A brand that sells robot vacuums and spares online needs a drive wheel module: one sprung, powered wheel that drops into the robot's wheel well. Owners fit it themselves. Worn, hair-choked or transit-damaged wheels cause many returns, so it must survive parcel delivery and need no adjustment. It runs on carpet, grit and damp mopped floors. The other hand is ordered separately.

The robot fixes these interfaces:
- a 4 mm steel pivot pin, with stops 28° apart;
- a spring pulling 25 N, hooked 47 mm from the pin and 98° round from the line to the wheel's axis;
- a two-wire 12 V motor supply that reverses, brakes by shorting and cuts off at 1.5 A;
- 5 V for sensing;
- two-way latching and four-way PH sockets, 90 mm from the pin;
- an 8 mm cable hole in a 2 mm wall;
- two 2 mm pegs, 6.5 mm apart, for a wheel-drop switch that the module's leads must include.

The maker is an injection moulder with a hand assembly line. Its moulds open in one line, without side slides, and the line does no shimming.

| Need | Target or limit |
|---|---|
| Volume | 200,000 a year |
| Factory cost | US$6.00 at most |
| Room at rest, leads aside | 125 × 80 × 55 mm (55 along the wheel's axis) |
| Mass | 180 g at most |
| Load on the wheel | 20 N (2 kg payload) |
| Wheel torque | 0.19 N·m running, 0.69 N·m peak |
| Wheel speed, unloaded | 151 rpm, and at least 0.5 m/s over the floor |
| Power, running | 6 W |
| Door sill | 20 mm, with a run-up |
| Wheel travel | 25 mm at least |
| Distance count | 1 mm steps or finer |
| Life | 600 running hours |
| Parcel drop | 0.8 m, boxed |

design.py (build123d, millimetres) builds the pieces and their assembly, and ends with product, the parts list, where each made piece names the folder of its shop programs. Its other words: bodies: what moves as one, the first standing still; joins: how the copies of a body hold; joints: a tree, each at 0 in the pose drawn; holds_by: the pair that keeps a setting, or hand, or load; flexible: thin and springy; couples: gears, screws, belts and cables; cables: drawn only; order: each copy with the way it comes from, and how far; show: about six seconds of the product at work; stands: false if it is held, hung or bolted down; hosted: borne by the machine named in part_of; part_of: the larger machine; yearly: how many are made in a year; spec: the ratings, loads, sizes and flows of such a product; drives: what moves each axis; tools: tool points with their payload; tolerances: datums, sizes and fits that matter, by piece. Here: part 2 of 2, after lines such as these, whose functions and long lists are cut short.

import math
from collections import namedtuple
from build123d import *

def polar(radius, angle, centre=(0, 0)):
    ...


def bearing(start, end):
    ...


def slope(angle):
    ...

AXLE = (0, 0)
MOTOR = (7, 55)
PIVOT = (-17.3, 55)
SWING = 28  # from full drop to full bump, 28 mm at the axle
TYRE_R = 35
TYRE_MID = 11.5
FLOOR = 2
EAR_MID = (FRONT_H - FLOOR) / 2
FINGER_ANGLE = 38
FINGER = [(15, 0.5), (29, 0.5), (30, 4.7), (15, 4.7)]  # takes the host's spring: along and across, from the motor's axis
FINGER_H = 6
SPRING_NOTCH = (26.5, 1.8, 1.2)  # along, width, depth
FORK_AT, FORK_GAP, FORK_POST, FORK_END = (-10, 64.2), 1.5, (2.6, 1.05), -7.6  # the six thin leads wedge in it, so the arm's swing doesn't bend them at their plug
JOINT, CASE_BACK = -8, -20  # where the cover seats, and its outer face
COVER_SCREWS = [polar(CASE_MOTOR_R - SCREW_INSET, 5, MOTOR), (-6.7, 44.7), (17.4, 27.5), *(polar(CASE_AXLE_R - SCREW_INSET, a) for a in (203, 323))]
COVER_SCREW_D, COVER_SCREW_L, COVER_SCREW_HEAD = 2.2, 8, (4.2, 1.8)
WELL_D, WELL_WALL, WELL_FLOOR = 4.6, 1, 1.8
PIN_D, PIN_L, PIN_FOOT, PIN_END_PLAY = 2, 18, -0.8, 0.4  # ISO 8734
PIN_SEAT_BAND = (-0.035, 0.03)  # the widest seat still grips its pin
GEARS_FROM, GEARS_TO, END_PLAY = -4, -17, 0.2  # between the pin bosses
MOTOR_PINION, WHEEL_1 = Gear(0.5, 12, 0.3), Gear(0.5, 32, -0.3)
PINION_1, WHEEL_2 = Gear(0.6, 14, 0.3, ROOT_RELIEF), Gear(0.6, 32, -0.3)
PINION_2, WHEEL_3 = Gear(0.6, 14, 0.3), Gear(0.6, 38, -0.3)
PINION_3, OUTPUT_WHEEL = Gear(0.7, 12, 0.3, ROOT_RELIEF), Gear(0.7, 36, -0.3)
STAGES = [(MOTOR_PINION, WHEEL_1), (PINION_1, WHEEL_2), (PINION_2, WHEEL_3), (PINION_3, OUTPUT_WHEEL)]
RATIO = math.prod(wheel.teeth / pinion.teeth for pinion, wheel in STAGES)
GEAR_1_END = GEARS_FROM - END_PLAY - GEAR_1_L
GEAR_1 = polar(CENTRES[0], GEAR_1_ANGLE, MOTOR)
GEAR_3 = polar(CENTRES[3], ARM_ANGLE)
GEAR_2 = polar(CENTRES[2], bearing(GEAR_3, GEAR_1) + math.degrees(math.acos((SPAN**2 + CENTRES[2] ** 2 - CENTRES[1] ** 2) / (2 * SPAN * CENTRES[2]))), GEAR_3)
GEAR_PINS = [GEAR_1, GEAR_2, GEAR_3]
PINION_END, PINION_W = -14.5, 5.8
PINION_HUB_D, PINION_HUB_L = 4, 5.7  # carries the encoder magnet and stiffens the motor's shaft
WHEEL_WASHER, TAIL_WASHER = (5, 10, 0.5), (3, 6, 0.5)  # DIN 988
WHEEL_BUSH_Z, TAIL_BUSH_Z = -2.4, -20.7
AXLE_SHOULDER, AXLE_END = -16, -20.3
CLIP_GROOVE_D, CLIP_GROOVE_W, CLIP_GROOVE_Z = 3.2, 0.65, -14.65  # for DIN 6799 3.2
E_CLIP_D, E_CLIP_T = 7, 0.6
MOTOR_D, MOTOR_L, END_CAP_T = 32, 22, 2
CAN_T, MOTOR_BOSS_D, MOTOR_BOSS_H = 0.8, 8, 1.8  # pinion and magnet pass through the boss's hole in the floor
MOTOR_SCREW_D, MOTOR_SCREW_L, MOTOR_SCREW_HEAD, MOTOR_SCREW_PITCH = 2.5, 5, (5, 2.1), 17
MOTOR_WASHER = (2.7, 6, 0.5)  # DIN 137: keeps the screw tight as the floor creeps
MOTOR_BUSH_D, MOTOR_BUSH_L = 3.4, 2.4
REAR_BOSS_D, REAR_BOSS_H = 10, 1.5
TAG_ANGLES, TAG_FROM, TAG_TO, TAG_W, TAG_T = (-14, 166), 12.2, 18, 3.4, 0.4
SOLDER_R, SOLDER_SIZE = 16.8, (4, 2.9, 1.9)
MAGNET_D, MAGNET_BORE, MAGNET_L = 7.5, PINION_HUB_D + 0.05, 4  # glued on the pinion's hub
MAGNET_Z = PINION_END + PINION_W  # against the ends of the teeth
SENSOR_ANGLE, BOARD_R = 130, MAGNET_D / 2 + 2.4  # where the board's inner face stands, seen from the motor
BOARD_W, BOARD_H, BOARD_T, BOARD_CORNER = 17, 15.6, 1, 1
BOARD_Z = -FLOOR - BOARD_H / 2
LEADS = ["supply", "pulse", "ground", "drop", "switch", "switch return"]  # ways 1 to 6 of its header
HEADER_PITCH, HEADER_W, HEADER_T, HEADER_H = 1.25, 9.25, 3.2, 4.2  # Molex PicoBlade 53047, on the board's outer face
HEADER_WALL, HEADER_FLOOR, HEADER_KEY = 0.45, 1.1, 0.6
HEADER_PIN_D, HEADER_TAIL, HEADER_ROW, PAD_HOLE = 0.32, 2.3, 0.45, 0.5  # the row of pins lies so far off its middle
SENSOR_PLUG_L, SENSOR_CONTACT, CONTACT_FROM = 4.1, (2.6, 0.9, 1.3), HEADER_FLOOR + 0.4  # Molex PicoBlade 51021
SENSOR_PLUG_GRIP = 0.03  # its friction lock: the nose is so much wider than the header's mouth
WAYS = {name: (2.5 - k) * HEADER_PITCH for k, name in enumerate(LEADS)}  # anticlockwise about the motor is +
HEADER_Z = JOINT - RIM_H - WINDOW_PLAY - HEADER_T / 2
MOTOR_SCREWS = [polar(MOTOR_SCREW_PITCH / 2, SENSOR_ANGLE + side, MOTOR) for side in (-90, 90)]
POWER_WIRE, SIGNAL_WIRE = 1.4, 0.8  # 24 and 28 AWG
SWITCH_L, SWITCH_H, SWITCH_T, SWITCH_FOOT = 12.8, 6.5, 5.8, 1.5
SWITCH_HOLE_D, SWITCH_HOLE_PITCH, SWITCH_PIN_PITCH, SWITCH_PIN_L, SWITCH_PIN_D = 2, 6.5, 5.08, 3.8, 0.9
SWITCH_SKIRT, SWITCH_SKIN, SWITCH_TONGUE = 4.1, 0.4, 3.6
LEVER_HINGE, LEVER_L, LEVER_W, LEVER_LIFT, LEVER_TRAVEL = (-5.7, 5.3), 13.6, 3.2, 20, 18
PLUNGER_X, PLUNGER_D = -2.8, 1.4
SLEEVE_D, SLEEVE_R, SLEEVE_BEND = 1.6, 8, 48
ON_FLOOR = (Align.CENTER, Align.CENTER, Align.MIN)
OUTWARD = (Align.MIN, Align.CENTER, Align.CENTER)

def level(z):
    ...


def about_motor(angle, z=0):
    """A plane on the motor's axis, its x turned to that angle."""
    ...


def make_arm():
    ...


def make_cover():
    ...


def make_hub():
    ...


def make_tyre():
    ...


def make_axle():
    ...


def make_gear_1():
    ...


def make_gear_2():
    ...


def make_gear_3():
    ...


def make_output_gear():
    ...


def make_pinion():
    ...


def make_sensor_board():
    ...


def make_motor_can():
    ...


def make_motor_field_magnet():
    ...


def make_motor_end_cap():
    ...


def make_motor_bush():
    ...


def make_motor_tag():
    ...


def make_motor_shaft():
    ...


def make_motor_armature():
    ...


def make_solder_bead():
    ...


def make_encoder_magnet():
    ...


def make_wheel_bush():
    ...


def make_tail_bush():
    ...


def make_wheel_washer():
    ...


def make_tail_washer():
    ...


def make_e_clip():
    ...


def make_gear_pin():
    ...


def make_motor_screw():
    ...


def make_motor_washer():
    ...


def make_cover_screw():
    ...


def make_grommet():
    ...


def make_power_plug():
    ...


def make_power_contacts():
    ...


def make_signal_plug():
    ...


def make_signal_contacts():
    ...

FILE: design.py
def on_ways(x):
    """The six ways of the sensor's header and plug, which stand on the board at x = 0 and point along x."""
    return [Location((x, across, HEADER_ROW), (0, 90, 0)) for across in WAYS.values()]


def sensor_plug_nose(grip=0):
    """The part of the plug that enters the header, with its two keys."""
    depth, width = HEADER_H - HEADER_FLOOR, HEADER_W - 2 * HEADER_WALL + grip
    with BuildPart() as nose:
        with Locations((HEADER_FLOOR, 0)):
            Box(depth, width, HEADER_T - 2 * HEADER_WALL, align=OUTWARD)
            with Locations(*[(0, side * 2 * HEADER_PITCH, -HEADER_T / 4) for side in (-1, 1)]):
                Box(depth, HEADER_KEY, HEADER_T / 2, align=OUTWARD)
    return nose.part


def make_sensor_header():
    with BuildPart() as header:
        Box(HEADER_H, HEADER_W, HEADER_T, align=OUTWARD)
        add(sensor_plug_nose(), mode=Mode.SUBTRACT)
        with Locations(*on_ways(-HEADER_TAIL)):
            add(make_sensor_pin(), mode=Mode.SUBTRACT)
    return header.part


def make_sensor_pin():
    with BuildPart() as pin:
        Cylinder(HEADER_PIN_D / 2, HEADER_TAIL + HEADER_H - 1, align=ON_FLOOR)
    return pin.part


def make_sensor_plug():
    length, width, height = SENSOR_CONTACT
    with BuildPart() as plug:
        add(sensor_plug_nose(SENSOR_PLUG_GRIP))
        with Locations((HEADER_H, 0)):
            Box(HEADER_FLOOR + SENSOR_PLUG_L - HEADER_H, HEADER_W, HEADER_T, align=OUTWARD)  # grip flange
        with Locations(*on_ways(CONTACT_FROM)):
            Box(height, width, SENSOR_PLUG_L, align=ON_FLOOR, mode=Mode.SUBTRACT)
            Cylinder(PAD_HOLE / 2, 1, mode=Mode.SUBTRACT)
    return plug.part


def make_sensor_contact():
    length, width, height = SENSOR_CONTACT
    with BuildPart() as contact:
        Box(height, width, length, align=ON_FLOOR)
        Cylinder(HEADER_PIN_D / 2, length - 0.6, align=ON_FLOOR, mode=Mode.SUBTRACT)
    return contact.part


def switch_block():
    top = SWITCH_H - SWITCH_FOOT
    with BuildPart() as block:
        with Locations((0, top - SWITCH_H / 2)):
            Box(SWITCH_L, SWITCH_H, SWITCH_T)
        chamfer(block.edges().filter_by(Axis.Z), 0.3)
        with GridLocations(SWITCH_HOLE_PITCH, 0, 2, 1):
            Cylinder(SWITCH_HOLE_D / 2, SWITCH_T, mode=Mode.SUBTRACT)
    return block.part


def make_switch_base():
    with BuildPart() as base:
        add(switch_block())
        with Locations((0, SWITCH_H - SWITCH_FOOT - SWITCH_SKIRT)):
            Box(SWITCH_L, SWITCH_H, SWITCH_T, align=(Align.CENTER, Align.MIN, Align.CENTER), mode=Mode.SUBTRACT)
        with BuildSketch(level(SWITCH_T / 2), level(SWITCH_SKIN - SWITCH_T / 2)):  # the cover's tongues snap over a lug on each side
            Rectangle(SWITCH_TONGUE, 2 * SWITCH_FOOT)
            with Locations((0, -0.1)):
                Rectangle(1.5, 0.9, mode=Mode.SUBTRACT)
        extrude(amount=-SWITCH_SKIN, mode=Mode.SUBTRACT)
    return base.part


def make_switch_cover():
    with BuildPart() as cover:
        add(switch_block())
        add(make_switch_base(), mode=Mode.SUBTRACT)
        with Locations((PLUNGER_X, SWITCH_H - SWITCH_FOOT)):
            Box(PLUNGER_D + 1.4, 5, PLUNGER_D + 0.1, mode=Mode.SUBTRACT)
        with Locations(LEVER_HINGE):
            Cylinder(0.65, LEVER_W + 0.2, mode=Mode.SUBTRACT)
    return cover.part


def make_switch_pins():
    with BuildPart() as pins:
        with Locations((0, -SWITCH_FOOT)):
            with GridLocations(SWITCH_PIN_PITCH, 0, 3, 1):
                Cylinder(SWITCH_PIN_D / 2, SWITCH_PIN_L, rotation=(90, 0, 0), align=ON_FLOOR)
    return pins.part


def make_switch_lever():
    with BuildPart() as lever:
        with Locations(Location(LEVER_HINGE, LEVER_LIFT)):
            Cylinder(0.6, LEVER_W)
            Box(LEVER_L, 0.3, LEVER_W, align=(Align.MIN, Align.CENTER, Align.CENTER))
        with Locations((PLUNGER_X, LEVER_HINGE[1] + (PLUNGER_X - LEVER_HINGE[0]) * slope(LEVER_LIFT) - 0.15)):
            Cylinder(PLUNGER_D / 2, 2, rotation=(90, 0, 0), align=ON_FLOOR)
    return lever.part


def along_sleeve(angle):
    return polar(SLEEVE_R, 180 + angle, (SLEEVE_R, -SWITCH_FOOT - SWITCH_PIN_L))


def make_sleeve():
    start = (0, -SWITCH_FOOT - 0.5)
    with BuildPart() as sleeve:
        with BuildLine() as path:
            Line(start, along_sleeve(0))
            ThreePointArc(*(along_sleeve(part * SLEEVE_BEND) for part in (0, 0.5, 1)))
        with BuildSketch(Plane(start, z_dir=(0, -1, 0))):
            Circle(SLEEVE_D / 2)
            Circle(SWITCH_PIN_D / 2, mode=Mode.SUBTRACT)
        sweep(path=path.line)
    return sleeve.part


def meshed(gear, centre, mate, mate_centre, mate_turn):
    """How far the gear is turned, so that its gaps meet the mate's teeth."""
    line = bearing(mate_centre, centre)
    return line + 180 - (180 - (line - mate_turn) * mate.teeth) / gear.teeth


GEAR_3_TURN = meshed(PINION_3, GEAR_3, OUTPUT_WHEEL, AXLE, 0)
GEAR_2_TURN = meshed(PINION_2, GEAR_2, WHEEL_3, GEAR_3, GEAR_3_TURN)
GEAR_1_TURN = meshed(PINION_1, GEAR_1, WHEEL_2, GEAR_2, GEAR_2_TURN)
ROTOR_TURN = meshed(MOTOR_PINION, MOTOR, WHEEL_1, GEAR_1, GEAR_1_TURN)

# Places in the module's frame
MODULE = Pos(0, 0, TYRE_R) * Rot(90, 0, 0)
FLIP = Rot(180, 0, 0)
BOARD_AT = about_motor(SENSOR_ANGLE, BOARD_Z).location * Plane((BOARD_R + BOARD_T, 0, 0), x_dir=(0, -1, 0), z_dir=(-1, 0, 0)).location
HEADER_AT = about_motor(SENSOR_ANGLE, HEADER_Z).location * Pos(BOARD_R + BOARD_T, 0)
GROMMET_AT = Pos(-35.8, 70.4, 2) * Rot(0, 0, 13) * Rot(0, 117, 0)
POWER_PLUG_AT = Pos(-124.7, 50.1, 1) * Rot(0, 0, 2) * Rot(0, -12, 0)
SIGNAL_PLUG_AT = Pos(-112.2, 49.4, -1.4) * Rot(0, 0, -10) * Rot(0, 22, 0) * Rot(-8, 0, 0)
SWITCH_AT = Pos(-95, 53, -3) * Rot(0, 0, -30) * FLIP


def at(spot, z=0, turn=0):
    return MODULE * Pos(*spot, z) * Rot(0, 0, turn)


def world(point):
    return list((MODULE * Pos(point)).position)


def spot(place, x, y, z):
    return tuple((place * Pos(x, y, z)).position)


def toward(place, x, y, z):
    return list(Vector(world(spot(place, x, y, z))) - Vector(world(place.position)))


def twisted(route, wire, pitch, phase):
    """Points along each of the two wires of a twisted pair, four to a turn."""
    path = Spline(route)
    steps = round(4 * path.length / pitch)
    side, first, second = Vector(0, 0, 1), [], []
    for k in range(steps + 1):
        along = path % (k / steps)
        side = (side - along * side.dot(along)).normalized()
        offset = side.rotate(Axis((0, 0, 0), along), phase + 90 * k) * (0.58 * wire)
        first.append(tuple(path @ (k / steps) + offset))
        second.append(tuple(path @ (k / steps) - offset))
    return first, second


def cable(wire, colour, on_arm, free, on_host):
    """A lead from the arm to the host; it flexes over the free points as the arm swings."""
    points = [Vector(point) for point in (*on_arm, *free, *on_host)]
    bodies = ["arm"] * len(on_arm) + [None] * len(free) + ["host"] * len(on_host)
    path = Spline(points)
    heading = lambda point: toward(Location(), *path.tangent_at(point))
    return {"d": wire, "finish": f"{colour} rubber", "through": [[body, world(point), heading(point)] for body, point in zip(bodies, points) if body]}


def through_grommet(up, front):
    return [spot(GROMMET_AT, -front, up, z) for z in (3, 0, -3)]


def from_header(name):
    """From its contact straight out of the sensor's plug."""
    return [spot(HEADER_AT, HEADER_FLOOR + SENSOR_PLUG_L + x, WAYS[name], HEADER_ROW) for x in (-1.1, 0.3)]


def through_fork(place):
    """The leads lie in a zigzag between the fork's posts; place 0 is the deepest."""
    y = FORK_AT[1] + (-1) ** place * (FORK_GAP - SIGNAL_WIRE) / 2
    return [(FORK_AT[0] + x, y, -FLOOR - 1.5 - 0.7 * place) for x in (0.8, -0.8)]


def into_plug(place, way):
    return [spot(place, x, 0, way) for x in (1.5, 0, -1)]


def onto_switch(pin):
    return [spot(SWITCH_AT * Pos(pin * SWITCH_PIN_PITCH, 0), *along_sleeve(part * SLEEVE_BEND), 0) for part in (1, 0.5, 0)]


def on_bead(angle):
    return (*polar(SOLDER_R, angle, MOTOR), MOTOR_L + TAG_T + SOLDER_SIZE[2] / 2)


# The middle lines of the four twisted pairs, from the grommet outward
POWER_PAIR = [(-43.5, 68, 5.6), (-49, 67.7, 5.2), (-57, 69.8, 4), (-66, 72.6, 3), (-75, 71.2, 2.8), (-83.5, 67.6, 3), (-89.5, 61, 3.5), (-96.5, 57.4, 4), (-106, 57.4, 4), (-111, 56.8, 4)]
SUPPLY_PAIR = [(-43.5, 68.8, 3.6), (-49, 68, 2.4), (-57, 68.8, 0.8), (-63, 69.5, 0.3), (-73, 67.2, 1.2), (-83, 65, 0.3), (-91, 60, 0.6), (-98, 56.6, 1.4), (-104, 53.8, 1)]
GROUND_PAIR = [(-43.5, 67.6, 2.4), (-49, 67.2, 0.6), (-57, 67.6, -0.8), (-64, 67.3, -1.2), (-74, 66.9, -0.8), (-83, 65.4, -1.5), (-91, 61.6, -0.8), (-97.5, 59, 0.4), (-103, 55.8, 0.2)]
SWITCH_PAIR = [
    (-43.5, 69.6, 1.8), (-49, 69.1, -0.2), (-57, 70, -1.6), (-64, 70.8, -1.6), (-69, 70.8, -2.4),
    (-72.6, 72.4, -1.8), (-73.2, 73.8, 1.6), (-71.2, 72.4, 4.9), (-70.2, 68.9, 5.8), (-71, 65.8, 3.7), (-73, 64.9, 0.2),  # its slack, wound round the bundle
    (-75.3, 66.8, -3), (-76.6, 70.6, -2.9), (-76.4, 73.3, 0.9), (-74.8, 72, 4.9), (-73.7, 68.2, 5.6), (-74.8, 65, 3.2), (-77.5, 64.2, -0.4),
    (-81.5, 65, -3.8), (-87, 65.4, -5.4), (-100, 66.1, -5), (-112, 66, -5), (-118.3, 63.9, -5), (-123.2, 58, -5), (-123.4, 51.5, -5), (-119, 46.8, -6), (-113.6, 47.4, -7.8),
    (-107, 52.6, -8), (-96, 58.2, -7.5), (-87, 62.8, -9.6), (-80.8, 66, -10.8), (-78, 67.8, -7.4), (-81, 67.7, -2.9),
]

RED_RUN, BLACK_RUN = twisted(POWER_PAIR, POWER_WIRE, 14, 330)
SUPPLY_RUN, PULSE_RUN = twisted(SUPPLY_PAIR, SIGNAL_WIRE, 13, 300)
DROP_RUN, GROUND_RUN = twisted(GROUND_PAIR, SIGNAL_WIRE, 13, 0)
SWITCH_RUN, RETURN_RUN = twisted(SWITCH_PAIR, SIGNAL_WIRE, 13, 150)

# Supply, all from the host's main board:
#   12 V, 1.5 A at most: H-bridge on the 14.4 V battery -> power plug -> red and black 24 AWG -> motor tags. It brakes by shorting them,
#   and the battery's spare volts still drive that current through a warm winding.
#   5 V, 7 mA: signal plug -> red (supply) and blue (ground) 28 AWG -> sensor plug -> header on the sensor board.
#   Hall pulses, 6 a motor turn (0.74 mm of floor each): sensor board -> sensor plug -> violet -> signal plug -> the host's counter.
#   Wheel-drop switch: blue pair -> sensor plug -> board, where it shares the ground -> brown -> signal plug; the host cuts the bridge when it opens.
CABLES = [
    cable(POWER_WIRE, "#e2424f",
          [on_bead(TAG_ANGLES[0]), (23.3, 57, 23.8), (22.1, 62, 23.5), (20.2, 66.5, 22.3), (18.9, 70.3, 19), (19.4, 72.5, 14), (21.8, 72.2, 10), (24.6, 68.8, 7.2), (25.2, 66.2, 2), (25, 67.2, -4), (21, 70.2, -8.1),
           (12, 70, -7.5), (4.3, 70.2, -6.6), (-0.6, 66.4, -6.7), (-6, 61.2, -6.2), (-10, 61.1, -3.4), (-11.3, 61.4, 0.4), (-13.2, 63.8, 4.6)],
          [(-18.5, 68.3, 4.5), (-26, 71.3, 0.8)],
          [*through_grommet(-0.75, 1.2), *RED_RUN, (-116, 54.8, 2.5), *into_plug(POWER_PLUG_AT, -1)]),
    cable(POWER_WIRE, "black",
          [on_bead(TAG_ANGLES[1]), (-6.2, 62, 24), (-2.2, 64.7, 24), (0.6, 68.4, 23.7), (2.8, 71.8, 22.2), (7, 73.9, 19), (12.5, 73.4, 14.5), (16.8, 71.9, 9), (18.6, 71.9, 3), (17.5, 71.6, -2.6), (12.6, 70.3, -5.2),
           (8.3, 70.3, -4.9), (4.3, 70.2, -4.9), (-1.5, 67.2, -5.2), (-6.8, 62.3, -7), (-11.2, 61.3, -4.8), (-12.7, 61.4, -0.1), (-13.3, 63.4, 2.5)],
          [(-18.5, 70.2, 2.5), (-26, 74.4, 0.5)],
          [*through_grommet(0.75, 1.2), *BLACK_RUN, (-116, 54, 4.4), *into_plug(POWER_PLUG_AT, 1)]),
    cable(SIGNAL_WIRE, "#d2404c", [*from_header("supply"), (-6.5, 63.9, -8.9), *through_fork(5), (-16.3, 61.8, -7.9), (-20.6, 65.7, -6.5)],
          [(-21.2, 69.2, -4.9), (-25.9, 71, -2.1)],
          [*through_grommet(-0.5, -0.1), *SUPPLY_RUN, *into_plug(SIGNAL_PLUG_AT, 3)]),
    cable(SIGNAL_WIRE, "#6a4788", [*from_header("pulse"), (-5.9, 65.4, -8.2), *through_fork(4), (-15.3, 64.6, -7), (-17.9, 66.2, -6.9)],
          [(-20.3, 69.8, -6.1), (-26, 71.3, -3.3)],
          [*through_grommet(0.5, -0.1), *PULSE_RUN, *into_plug(SIGNAL_PLUG_AT, 1)]),
    cable(SIGNAL_WIRE, "#84504c", [*from_header("drop"), (-4.9, 66.9, -6.4), *through_fork(2), (-16.9, 63.5, -6.3), (-19.9, 65.6, -7.1)],
          [(-21.2, 69.1, -6.1), (-26, 70.2, -3.6)],
          [*through_grommet(-1.5, -0.6), *DROP_RUN, *into_plug(SIGNAL_PLUG_AT, -1)]),
    cable(SIGNAL_WIRE, "#2a5594", [*from_header("ground"), (-5, 65.4, -7.9), *through_fork(3), (-16.8, 62.6, -6.9), (-19.9, 66.1, -8)],
          [(-21.6, 69.2, -6.8), (-26, 70.6, -4.4)],
          [*through_grommet(-0.8, -1.3), *GROUND_RUN, *into_plug(SIGNAL_PLUG_AT, -3)]),
    cable(SIGNAL_WIRE, "#2a5594", [*from_header("switch"), (-2.6, 69, -10), (-4.1, 71, -7.5), (-4.4, 70.6, -4.4), (-5.8, 67.7, -2.9), *through_fork(0), (-16.2, 65.5, -3.9), (-18.8, 67.3, -4)],
          [(-20.7, 70, -3.8), (-26, 72, -2.6)],
          [*through_grommet(1.4, -0.7), *SWITCH_RUN, (-85.5, 66, -3), *onto_switch(-1)]),
    cable(SIGNAL_WIRE, "#2a5594", [*from_header("switch return"), (-1.8, 70, -10.1), (-3.4, 71.6, -6.9), (-3.7, 70.5, -3.3), (-4.8, 65.9, -2.8), *through_fork(1), (-16.5, 64.7, -5.1), (-18.1, 67.9, -5.4)],
          [(-20.4, 70.6, -4.5), (-26, 72.3, -3.8)],
          [*through_grommet(0.5, -1.4), *RETURN_RUN, (-83.4, 63.8, -2.8), *onto_switch(0)]),
]

if __name__ == "__main__":
    gear_pin, motor_screw, motor_washer, cover_screw = make_gear_pin(), make_motor_screw(), make_motor_washer(), make_cover_screw()
    motor_bush, motor_tag, solder_bead = make_motor_bush(), make_motor_tag(), make_solder_bead()
    sleeve, sensor_pin, sensor_contact = make_sleeve(), make_sensor_pin(), make_sensor_contact()
    assembly = Compound(children=[
        MODULE * make_arm(),  # Arm-1
        MODULE * make_cover(),  # Gear cover-1
        MODULE * make_hub(),  # Hub-1
        MODULE * make_tyre(),  # Tyre-1
        MODULE * make_axle(),  # Axle-1
        MODULE * make_output_gear(),  # Output gear-1
        at(GEAR_3, GEARS_TO + END_PLAY, GEAR_3_TURN) * make_gear_3(),  # Third gear-1
        at(GEAR_2, GEARS_FROM - END_PLAY, GEAR_2_TURN) * FLIP * make_gear_2(),  # Second gear-1
        at(GEAR_1, GEAR_1_END, GEAR_1_TURN) * make_gear_1(),  # First gear-1
        at(MOTOR, PINION_END, ROTOR_TURN) * make_pinion(),  # Pinion-1
        MODULE * BOARD_AT * make_sensor_board(),  # Sensor board-1
        MODULE * HEADER_AT * make_sensor_header(),  # Sensor header-1
        *[MODULE * HEADER_AT * way * sensor_pin for way in on_ways(-HEADER_TAIL)],  # Sensor pin
        MODULE * HEADER_AT * make_sensor_plug(),  # Sensor plug-1
        *[MODULE * HEADER_AT * way * sensor_contact for way in on_ways(CONTACT_FROM)],  # Sensor contact
        at(MOTOR) * make_motor_can(),  # Motor can-1
        at(MOTOR) * make_motor_field_magnet(),  # Motor field magnet-1
        at(MOTOR) * make_motor_end_cap(),  # Motor end cap-1
        at(MOTOR) * make_motor_shaft(),  # Motor shaft-1
        at(MOTOR, 0, 20) * make_motor_armature(),  # Motor armature-1
        *[at(MOTOR, z) * motor_bush for z in (-MOTOR_BOSS_H, MOTOR_L + REAR_BOSS_H - MOTOR_BUSH_L)],  # Motor bush
        *[at(MOTOR, 0, angle) * motor_tag for angle in TAG_ANGLES],  # Motor tag
        *[at(polar(SOLDER_R, angle, MOTOR), MOTOR_L + TAG_T, angle) * solder_bead for angle in TAG_ANGLES],  # Solder bead
        at(MOTOR, MAGNET_Z) * make_encoder_magnet(),  # Encoder magnet-1
        *[at(spot, -FLOOR) * FLIP * motor_washer for spot in MOTOR_SCREWS],  # Motor washer
        *[at(spot, -FLOOR - MOTOR_WASHER[2]) * FLIP * motor_screw for spot in MOTOR_SCREWS],  # Motor screw
        *[at(spot, PIN_FOOT - PIN_L) * gear_pin for spot in GEAR_PINS],  # Gear pin
        at(AXLE, WHEEL_BUSH_Z) * make_wheel_bush(),  # Wheel bush-1
        at(AXLE, WHEEL_BUSH_Z - WHEEL_WASHER[2]) * make_wheel_washer(),  # Wheel washer-1
        at(AXLE, CLIP_GROOVE_Z + CLIP_GROOVE_W - E_CLIP_T, 90) * make_e_clip(),  # E-clip-1
        at(AXLE, AXLE_SHOULDER - TAIL_WASHER[2]) * make_tail_washer(),  # Tail washer-1
        at(AXLE, TAIL_BUSH_Z) * make_tail_bush(),  # Tail bush-1
        *[at(spot, JOINT - WELL_FLOOR) * FLIP * cover_screw for spot in COVER_SCREWS],  # Cover screw
        MODULE * GROMMET_AT * make_grommet(),  # Grommet-1
        MODULE * POWER_PLUG_AT * make_power_plug(),  # Power plug-1
        MODULE * POWER_PLUG_AT * make_power_contacts(),  # Power contacts-1
        MODULE * SIGNAL_PLUG_AT * make_signal_plug(),  # Signal plug-1
        MODULE * SIGNAL_PLUG_AT * make_signal_contacts(),  # Signal contacts-1
        MODULE * SWITCH_AT * make_switch_cover(),  # Switch cover-1
        MODULE * SWITCH_AT * make_switch_base(),  # Switch base-1
        MODULE * SWITCH_AT * make_switch_pins(),  # Switch pins-1
        MODULE * SWITCH_AT * make_switch_lever(),  # Switch lever-1
        *[MODULE * SWITCH_AT * Pos(pin * SWITCH_PIN_PITCH, 0) * sleeve for pin in (-1, 0)],  # Sleeve
    ])

MOTOR_NAME = "brushed DC can motor 520, 32 x 22, 12 V, 4 W output, 7500 rpm free, stall 20 mN m at 1.5 A, varistor inside"
SWITCH_NAME = "subminiature microswitch with long lever, 13 x 6, gold contacts for 1 to 100 mA"
POWER_PLUG_NAME = "latching crimp plug, 2.0 mm pitch, 2 ways, 3 A"
SIGNAL_PLUG_NAME = "crimp plug PH, 2.0 mm pitch, 4 ways, 2 A"
SENSOR_HEADER_NAME = "keyed board header PicoBlade 53047, upright, 1.25 mm pitch, 6 ways, 1 A"
SENSOR_PLUG_NAME = "crimp plug PicoBlade 51021, friction lock, 1.25 mm pitch, 6 ways, 1 A"
BUSH_MATERIAL = "sintered bronze SINT-A50, soaked in synthetic PAO oil"  # which doesn't crack ABS
MOTOR_RPM, MOTOR_RATED, MOTOR_STALL, EFFICIENCY = 7500, 0.0055, 0.020, 0.7
WHEEL_RATED, WHEEL_PEAK = (round(torque * RATIO * EFFICIENCY, 2) for torque in (MOTOR_RATED, MOTOR_STALL))  # 0.19 and 0.69 N m; a 20 mm sill asks 0.63 for a moment
FLOOR_LOAD, SPRING_PULL = 20, 25  # newtons: this wheel's share of the host, and the host's spring that balances it
SPRING_AT = spot(about_motor(FINGER_ANGLE).location, SPRING_NOTCH[0], FINGER[-1][1], (FINGER_H - FLOOR + SPRING_NOTCH[2]) / 2)
MOTOR_PARTS = ["Motor can-1", "Motor field magnet-1", "Motor end cap-1", "Motor bush-1", "Motor bush-2", "Motor tag-1", "Motor tag-2"]
SWITCH_PARTS = ["Switch cover-1", "Switch base-1", "Switch pins-1"]
SENSOR_PINS, SENSOR_CONTACTS = ([f"Sensor {part}-{k + 1}" for k in range(len(LEADS))] for part in ("pin", "contact"))
HEADER_PARTS, SENSOR_PLUG_PARTS = ["Sensor header-1", *SENSOR_PINS], ["Sensor plug-1", *SENSOR_CONTACTS]
MOTOR_FIXINGS = ["Motor washer-1", "Motor washer-2", "Motor screw-1", "Motor screw-2"]
PINS = [f"Gear pin-{k + 1}" for k in range(len(GEAR_PINS))]
SCREWS = [f"Cover screw-{k + 1}" for k in range(len(COVER_SCREWS))]
WHEEL_SIDE, COVER_SIDE, PORT_SIDE = [0, -1, 0], [0, 1, 0], toward(HEADER_AT, 1, 0, 0)


def hinge(name, centre):
    return {"name": name, "type": "hinge", "on": "arm", "moves": name, "at": world((*centre, 0)), "axis": WHEEL_SIDE}


def motor_fixing(k):
    """The washer goes in on its screw."""
    return [{"group": f"fixing {k}", "steps": [{"put": [f"Motor screw-{k}"]}, {"put": [f"Motor washer-{k}"], "from": WHEEL_SIDE, "travel": 10}]},
            {"put": [f"@fixing {k}"], "from": COVER_SIDE, "travel": 20}]


def mesh(follows, drive, stage, between):
    pinion, wheel = STAGES[stage]
    return {"follows": follows, "drive": drive, "ratio": -wheel.teeth / pinion.teeth, "between": between}


product = {
    "name": "Robot vacuum drive wheel module",
    "yearly": 200000,
    "part_of": "robot vacuum cleaner",
    "stands": False,
    "pieces": {
        "Arm": {"folder": "arm", "material": "ABS", "finish": "black plastic"},
        "Gear cover": {"folder": "gear_cover", "material": "ABS", "finish": "black plastic"},
        "Hub": {"folder": "hub", "material": "ABS", "finish": "#3b3a40 plastic"},
        "Tyre": {"folder": "tyre", "material": "TPE", "finish": "#8c878d rubber"},
        "Axle": {"folder": "axle", "material": "stainless steel 304", "finish": "stainless steel"},
        "Output gear": {"folder": "output_gear", "material": "PA6", "finish": "white plastic"},
        "Third gear": {"folder": "third_gear", "material": "acetal (POM)", "finish": "white plastic"},
        "Second gear": {"folder": "second_gear", "material": "PA6", "finish": "white plastic"},
        "First gear": {"folder": "first_gear", "material": "acetal (POM)", "finish": "white plastic"},
        "Pinion": {"folder": "pinion", "material": "brass C360", "finish": "brass"},
        "Sensor board": {"folder": "sensor_board", "material": "FR4", "finish": "green plastic"},
        "Motor can": {"bought": MOTOR_NAME, "material": "steel", "finish": "zinc steel", "grams": 17, "threads": [
            {"male": False, "d": MOTOR_SCREW_D, "pitch": 0.45, "from": [x - MOTOR[0], y - MOTOR[1], 0], "to": [x - MOTOR[0], y - MOTOR[1], MOTOR_SCREW_D]} for x, y in MOTOR_SCREWS]},
        "Motor field magnet": {"bought": MOTOR_NAME, "material": "ferrite", "finish": "dark grey plastic", "grams": 13},
        "Motor end cap": {"bought": MOTOR_NAME, "material": "PA6-GF30", "finish": "#eee3dc plastic", "grams": 2.5},
        "Motor shaft": {"bought": MOTOR_NAME, "material": "hardened steel", "finish": "ground steel", "grams": 1},
        "Motor armature": {"bought": MOTOR_NAME, "material": "steel", "finish": "blackened steel", "grams": 25},
        "Motor bush": {"bought": MOTOR_NAME, "material": "sintered bronze", "finish": "#3a3028 bronze", "grams": 0.1},
        "Motor tag": {"bought": MOTOR_NAME, "material": "brass", "finish": "brass", "grams": 0.06},
        "Solder bead": {"bought": "solder Sn99Cu1", "material": "tin", "finish": "tin", "grams": 0.1},
        "Encoder magnet": {"bought": f"encoder ring magnet {MAGNET_D} x {PINION_HUB_D} x {MAGNET_L}, 6 poles, plastic-bonded ferrite", "material": "PA6 bonded ferrite", "finish": "dark grey plastic", "grams": 0.45},
        "Sensor header": {"bought": SENSOR_HEADER_NAME, "material": "PA6", "finish": "#f2ede7 plastic", "grams": 0.08},
        "Sensor pin": {"bought": SENSOR_HEADER_NAME, "material": "phosphor bronze", "finish": "tin", "grams": 0.004},
        "Sensor plug": {"bought": SENSOR_PLUG_NAME, "material": "PA6", "finish": "#f2ede7 plastic", "grams": 0.07},
        "Sensor contact": {"bought": SENSOR_PLUG_NAME, "material": "phosphor bronze", "finish": "tin", "grams": 0.01},
        "Motor screw": {"bought": f"ISO7045 M{MOTOR_SCREW_D}x{MOTOR_SCREW_L}"},
        "Motor washer": {"bought": f"DIN137 M{MOTOR_SCREW_D}"},
        "Cover screw": {"bought": f"TAPPING {COVER_SCREW_D}x{COVER_SCREW_L}"},
        "Gear pin": {"bought": f"hardened dowel pin {PIN_D} m6 x {PIN_L}, steel, ISO 8734", "material": "hardened steel, 60 HRC", "finish": "ground steel", "grams": 0.44},
        "Wheel bush": {"bought": "sintered bronze bush 5 x 9 x 5", "material": BUSH_MATERIAL, "finish": "bronze, brass-coloured", "grams": 1.45},
        "Tail bush": {"bought": "sintered bronze bush 3 x 6 x 4", "material": BUSH_MATERIAL, "finish": "bronze, brass-coloured", "grams": 0.56},
        "Wheel washer": {"bought": "shim ring 5 x 10 x 0.5, steel, DIN 988", "material": "steel strip, cold rolled", "finish": "steel", "grams": 0.23},
        "Tail washer": {"bought": "shim ring 3 x 6 x 0.5, steel, DIN 988", "material": "steel strip, cold rolled", "finish": "steel", "grams": 0.08},
        "E-clip": {"bought": f"DIN6799 {CLIP_GROOVE_D}"},
        "Grommet": {"bought": "rubber grommet for an 8 mm hole, 8 x 4.6, 2 mm panel", "material": "rubber", "finish": "#857e80 rubber", "grams": 0.55, "flexible": True},
        "Power plug": {"bought": POWER_PLUG_NAME, "material": "PA6", "finish": "black plastic", "grams": 0.15},
        "Power contacts": {"bought": POWER_PLUG_NAME, "material": "phosphor bronze", "finish": "tin", "grams": 0.08},
        "Signal plug": {"bought": SIGNAL_PLUG_NAME, "material": "PA6", "finish": "#f2ede7 plastic", "grams": 0.17},
        "Signal contacts": {"bought": SIGNAL_PLUG_NAME, "material": "phosphor bronze", "finish": "tin", "grams": 0.14},
        "Switch cover": {"bought": SWITCH_NAME, "material": "pbt", "finish": "#58545a plastic", "grams": 0.3},
        "Switch base": {"bought": SWITCH_NAME, "material": "pbt", "finish": "#f2ede7 plastic", "grams": 0.2},
        "Switch pins": {"bought": SWITCH_NAME, "material": "brass", "finish": "silver-plated", "grams": 0.07},
        "Switch lever": {"bought": SWITCH_NAME, "material": "stainless steel 301", "finish": "stainless steel", "grams": 0.1},
        "Sleeve": {"bought": "heat-shrink sleeve 1.6 x 10, polyolefin", "material": "rubber", "finish": "black rubber", "grams": 0.02, "flexible": True},
    },
    "bodies": {
        "host": ["Grommet-1", "Power plug-1", "Power contacts-1", "Signal plug-1", "Signal contacts-1", *SWITCH_PARTS, "Sleeve-1", "Sleeve-2"],
        "arm": ["Arm-1", "Gear cover-1", "Sensor board-1", *HEADER_PARTS, *SENSOR_PLUG_PARTS, *MOTOR_PARTS, "Solder bead-1", "Solder bead-2", *MOTOR_FIXINGS, *PINS, "Wheel bush-1", "Tail bush-1", *SCREWS],
        "wheel": ["Hub-1", "Tyre-1", "Axle-1", "Output gear-1", "Wheel washer-1", "Tail washer-1", "E-clip-1"],
        "third gear": ["Third gear-1"],
        "second gear": ["Second gear-1"],
        "first gear": ["First gear-1"],
        "rotor": ["Motor shaft-1", "Motor armature-1", "Pinion-1", "Encoder magnet-1"],
        "switch lever": ["Switch lever-1"],
    },

    "joins": [
        ["Hub-1", "Axle-1", "overmould"], ["Output gear-1", "Axle-1", "press"], ["E-clip-1", "Axle-1", "snap"],
        ["Tyre-1", "Hub-1", "snap"],  # stretched over the bead and keyed
        ["Pinion-1", "Motor shaft-1", "press"], ["Encoder magnet-1", "Pinion-1", "glue"],
        ["Sensor board-1", "Arm-1", "press"], *[[pin, "Sensor board-1", "solder"] for pin in SENSOR_PINS],
        ["Sensor plug-1", "Sensor header-1", "press"],  # its friction lock
        ["Wheel bush-1", "Arm-1", "press"], ["Tail bush-1", "Gear cover-1", "press"], *[[pin, "Arm-1", "press"] for pin in PINS],
        ["Solder bead-1", "Motor tag-1", "solder"], ["Solder bead-2", "Motor tag-2", "solder"],
        ["Sleeve-1", "Switch pins-1", "press"], ["Sleeve-2", "Switch pins-1", "press"],  # heat-shrunk over the soldered leads
    ],
    "joints": [
        # The pin, the spring and both stops are the host's; the floor's load holds the arm against that spring
        {"name": "suspension", "type": "hinge", "on": "host", "moves": "arm", "at": world((*PIVOT, EAR_MID)), "axis": WHEEL_SIDE, "range": [0, SWING], "hosted": True, "holds_by": "load"},
        hinge("wheel", AXLE), hinge("third gear", GEAR_3), hinge("second gear", GEAR_2), hinge("first gear", GEAR_1), hinge("rotor", MOTOR),
        {"name": "switch lever", "type": "hinge", "on": "host", "moves": "switch lever", "at": world(spot(SWITCH_AT, *LEVER_HINGE, 0)), "axis": WHEEL_SIDE, "range": [0, LEVER_TRAVEL]},
    ],
    "couples": [
        mesh("third gear", "wheel", 3, ["Third gear-1", "Output gear-1"]),
        mesh("second gear", "third gear", 2, ["Second gear-1", "Third gear-1"]),
        mesh("first gear", "second gear", 1, ["First gear-1", "Second gear-1"]),
        mesh("rotor", "first gear", 0, ["Pinion-1", "First gear-1"]),
    ],
    "drives": [{"joint": "wheel", "by": ["Motor can-1", "Motor shaft-1"], "rated": WHEEL_RATED, "peak": WHEEL_PEAK, "speed": round(6 * MOTOR_RPM / RATIO), "brake": False}],
    "tolerances": {"Arm": {"features": [{"at": [*pin, (GEARS_FROM + PIN_FOOT) / 2], "size": list(PIN_SEAT_BAND)} for pin in GEAR_PINS]}},
    "cables": CABLES,
    "order": [
        {"put": ["Arm-1"]},
        {"put": [*PINS, "Wheel bush-1"], "from": COVER_SIDE, "travel": 20},
        {"group": "pinion", "steps": [{"put": ["Pinion-1"]}, {"put": ["Encoder magnet-1"], "from": WHEEL_SIDE, "travel": 10}]},
        {"group": "motor", "steps": [
            {"put": [*MOTOR_PARTS, "Motor shaft-1", "Motor armature-1"]},
            {"put": ["@pinion"], "from": COVER_SIDE, "travel": 20}]},
        {"put": ["@motor"], "from": WHEEL_SIDE, "travel": 45},
        *motor_fixing(1), *motor_fixing(2),
        {"group": "sensor", "steps": [{"put": ["Sensor board-1"]}, {"put": HEADER_PARTS, "from": PORT_SIDE, "travel": 10}]},
        {"put": ["@sensor"], "from": COVER_SIDE, "travel": 20},
        {"group": "wheel", "steps": [{"put": ["Axle-1"]}, {"put": ["Hub-1"], "from": WHEEL_SIDE, "travel": 25}, {"put": ["Tyre-1"], "from": WHEEL_SIDE, "travel": 25}]},  # the hub is moulded round the axle
        {"put": ["@wheel"], "from": WHEEL_SIDE, "travel": 45},
        {"put": ["Wheel washer-1"], "from": COVER_SIDE, "travel": 20},
        {"put": ["Output gear-1"], "from": COVER_SIDE, "travel": 20},
        {"put": ["E-clip-1"], "from": [0, 0, -1], "travel": 25},
        {"put": ["Second gear-1"], "from": COVER_SIDE, "travel": 20},
        {"put": ["Third gear-1", "First gear-1"], "from": COVER_SIDE, "travel": 20},  # then a film of PTFE grease that ABS bears
        {"put": ["Tail washer-1"], "from": COVER_SIDE, "travel": 10},
        {"group": "cover", "steps": [{"put": ["Gear cover-1"]}, {"put": ["Tail bush-1"], "from": WHEEL_SIDE, "travel": 15}]},
        {"put": ["@cover"], "from": COVER_SIDE, "travel": 20},
        {"put": SCREWS, "from": COVER_SIDE, "travel": 20},
        {"put": SENSOR_PLUG_PARTS, "from": PORT_SIDE, "travel": 15},
        {"put": ["Solder bead-1", "Solder bead-2"], "from": WHEEL_SIDE, "travel": 10},
        {"put": ["Grommet-1"], "from": [-1, 0, 0], "travel": 20},
        {"put": [*SWITCH_PARTS, "Switch lever-1"], "from": [0, 0, -1], "travel": 20},
        {"put": ["Sleeve-1", "Sleeve-2"], "from": toward(SWITCH_AT, 0, -1, 0), "travel": 10},
        {"put": ["Signal plug-1", "Signal contacts-1"], "from": [0, 0, -1], "travel": 20},
        {"put": ["Power plug-1", "Power contacts-1"], "from": [-1, 0, 0], "travel": 20},
    ],
    "spec": {
        "grams": 155,
        "volts": 12, "watts": 6,  # drawn at the rated torque; 18 W at stall, which the host cuts off
        "loads": [
            {"joint": "wheel", "newton_metres": WHEEL_PEAK},
            # In the host the arm trails nearly level, so the floor pushes across it.
            {"on": "Tyre-1", "newtons": FLOOR_LOAD, "way": [1, 0, 0], "at": world((-TYRE_R, 0, TYRE_MID))},
            {"on": "Arm-1", "newtons": SPRING_PULL, "way": toward(Location(), *polar(1, bearing(PIVOT, SPRING_AT) - 90), 0), "at": world(SPRING_AT)},
        ],
    },
    "tools": [{"on": "Tyre-1", "at": world((*AXLE, TYRE_MID)), "payload_kg": 2}],
    "show": [
        {"move": {"suspension": 18, "switch lever": LEVER_TRAVEL}, "seconds": 1},
        {"move": {"wheel": 360}, "seconds": 1.5, "steady": True},
        {"move": {"wheel": 540, "suspension": SWING}, "seconds": 0.8, "steady": True},
        {"move": {"wheel": 720, "suspension": 18}, "seconds": 0.8, "steady": True},
        {"move": {"wheel": 360}, "seconds": 1.5},
        {"move": {"suspension": 0, "switch lever": 0}, "seconds": 1},
    ],
}
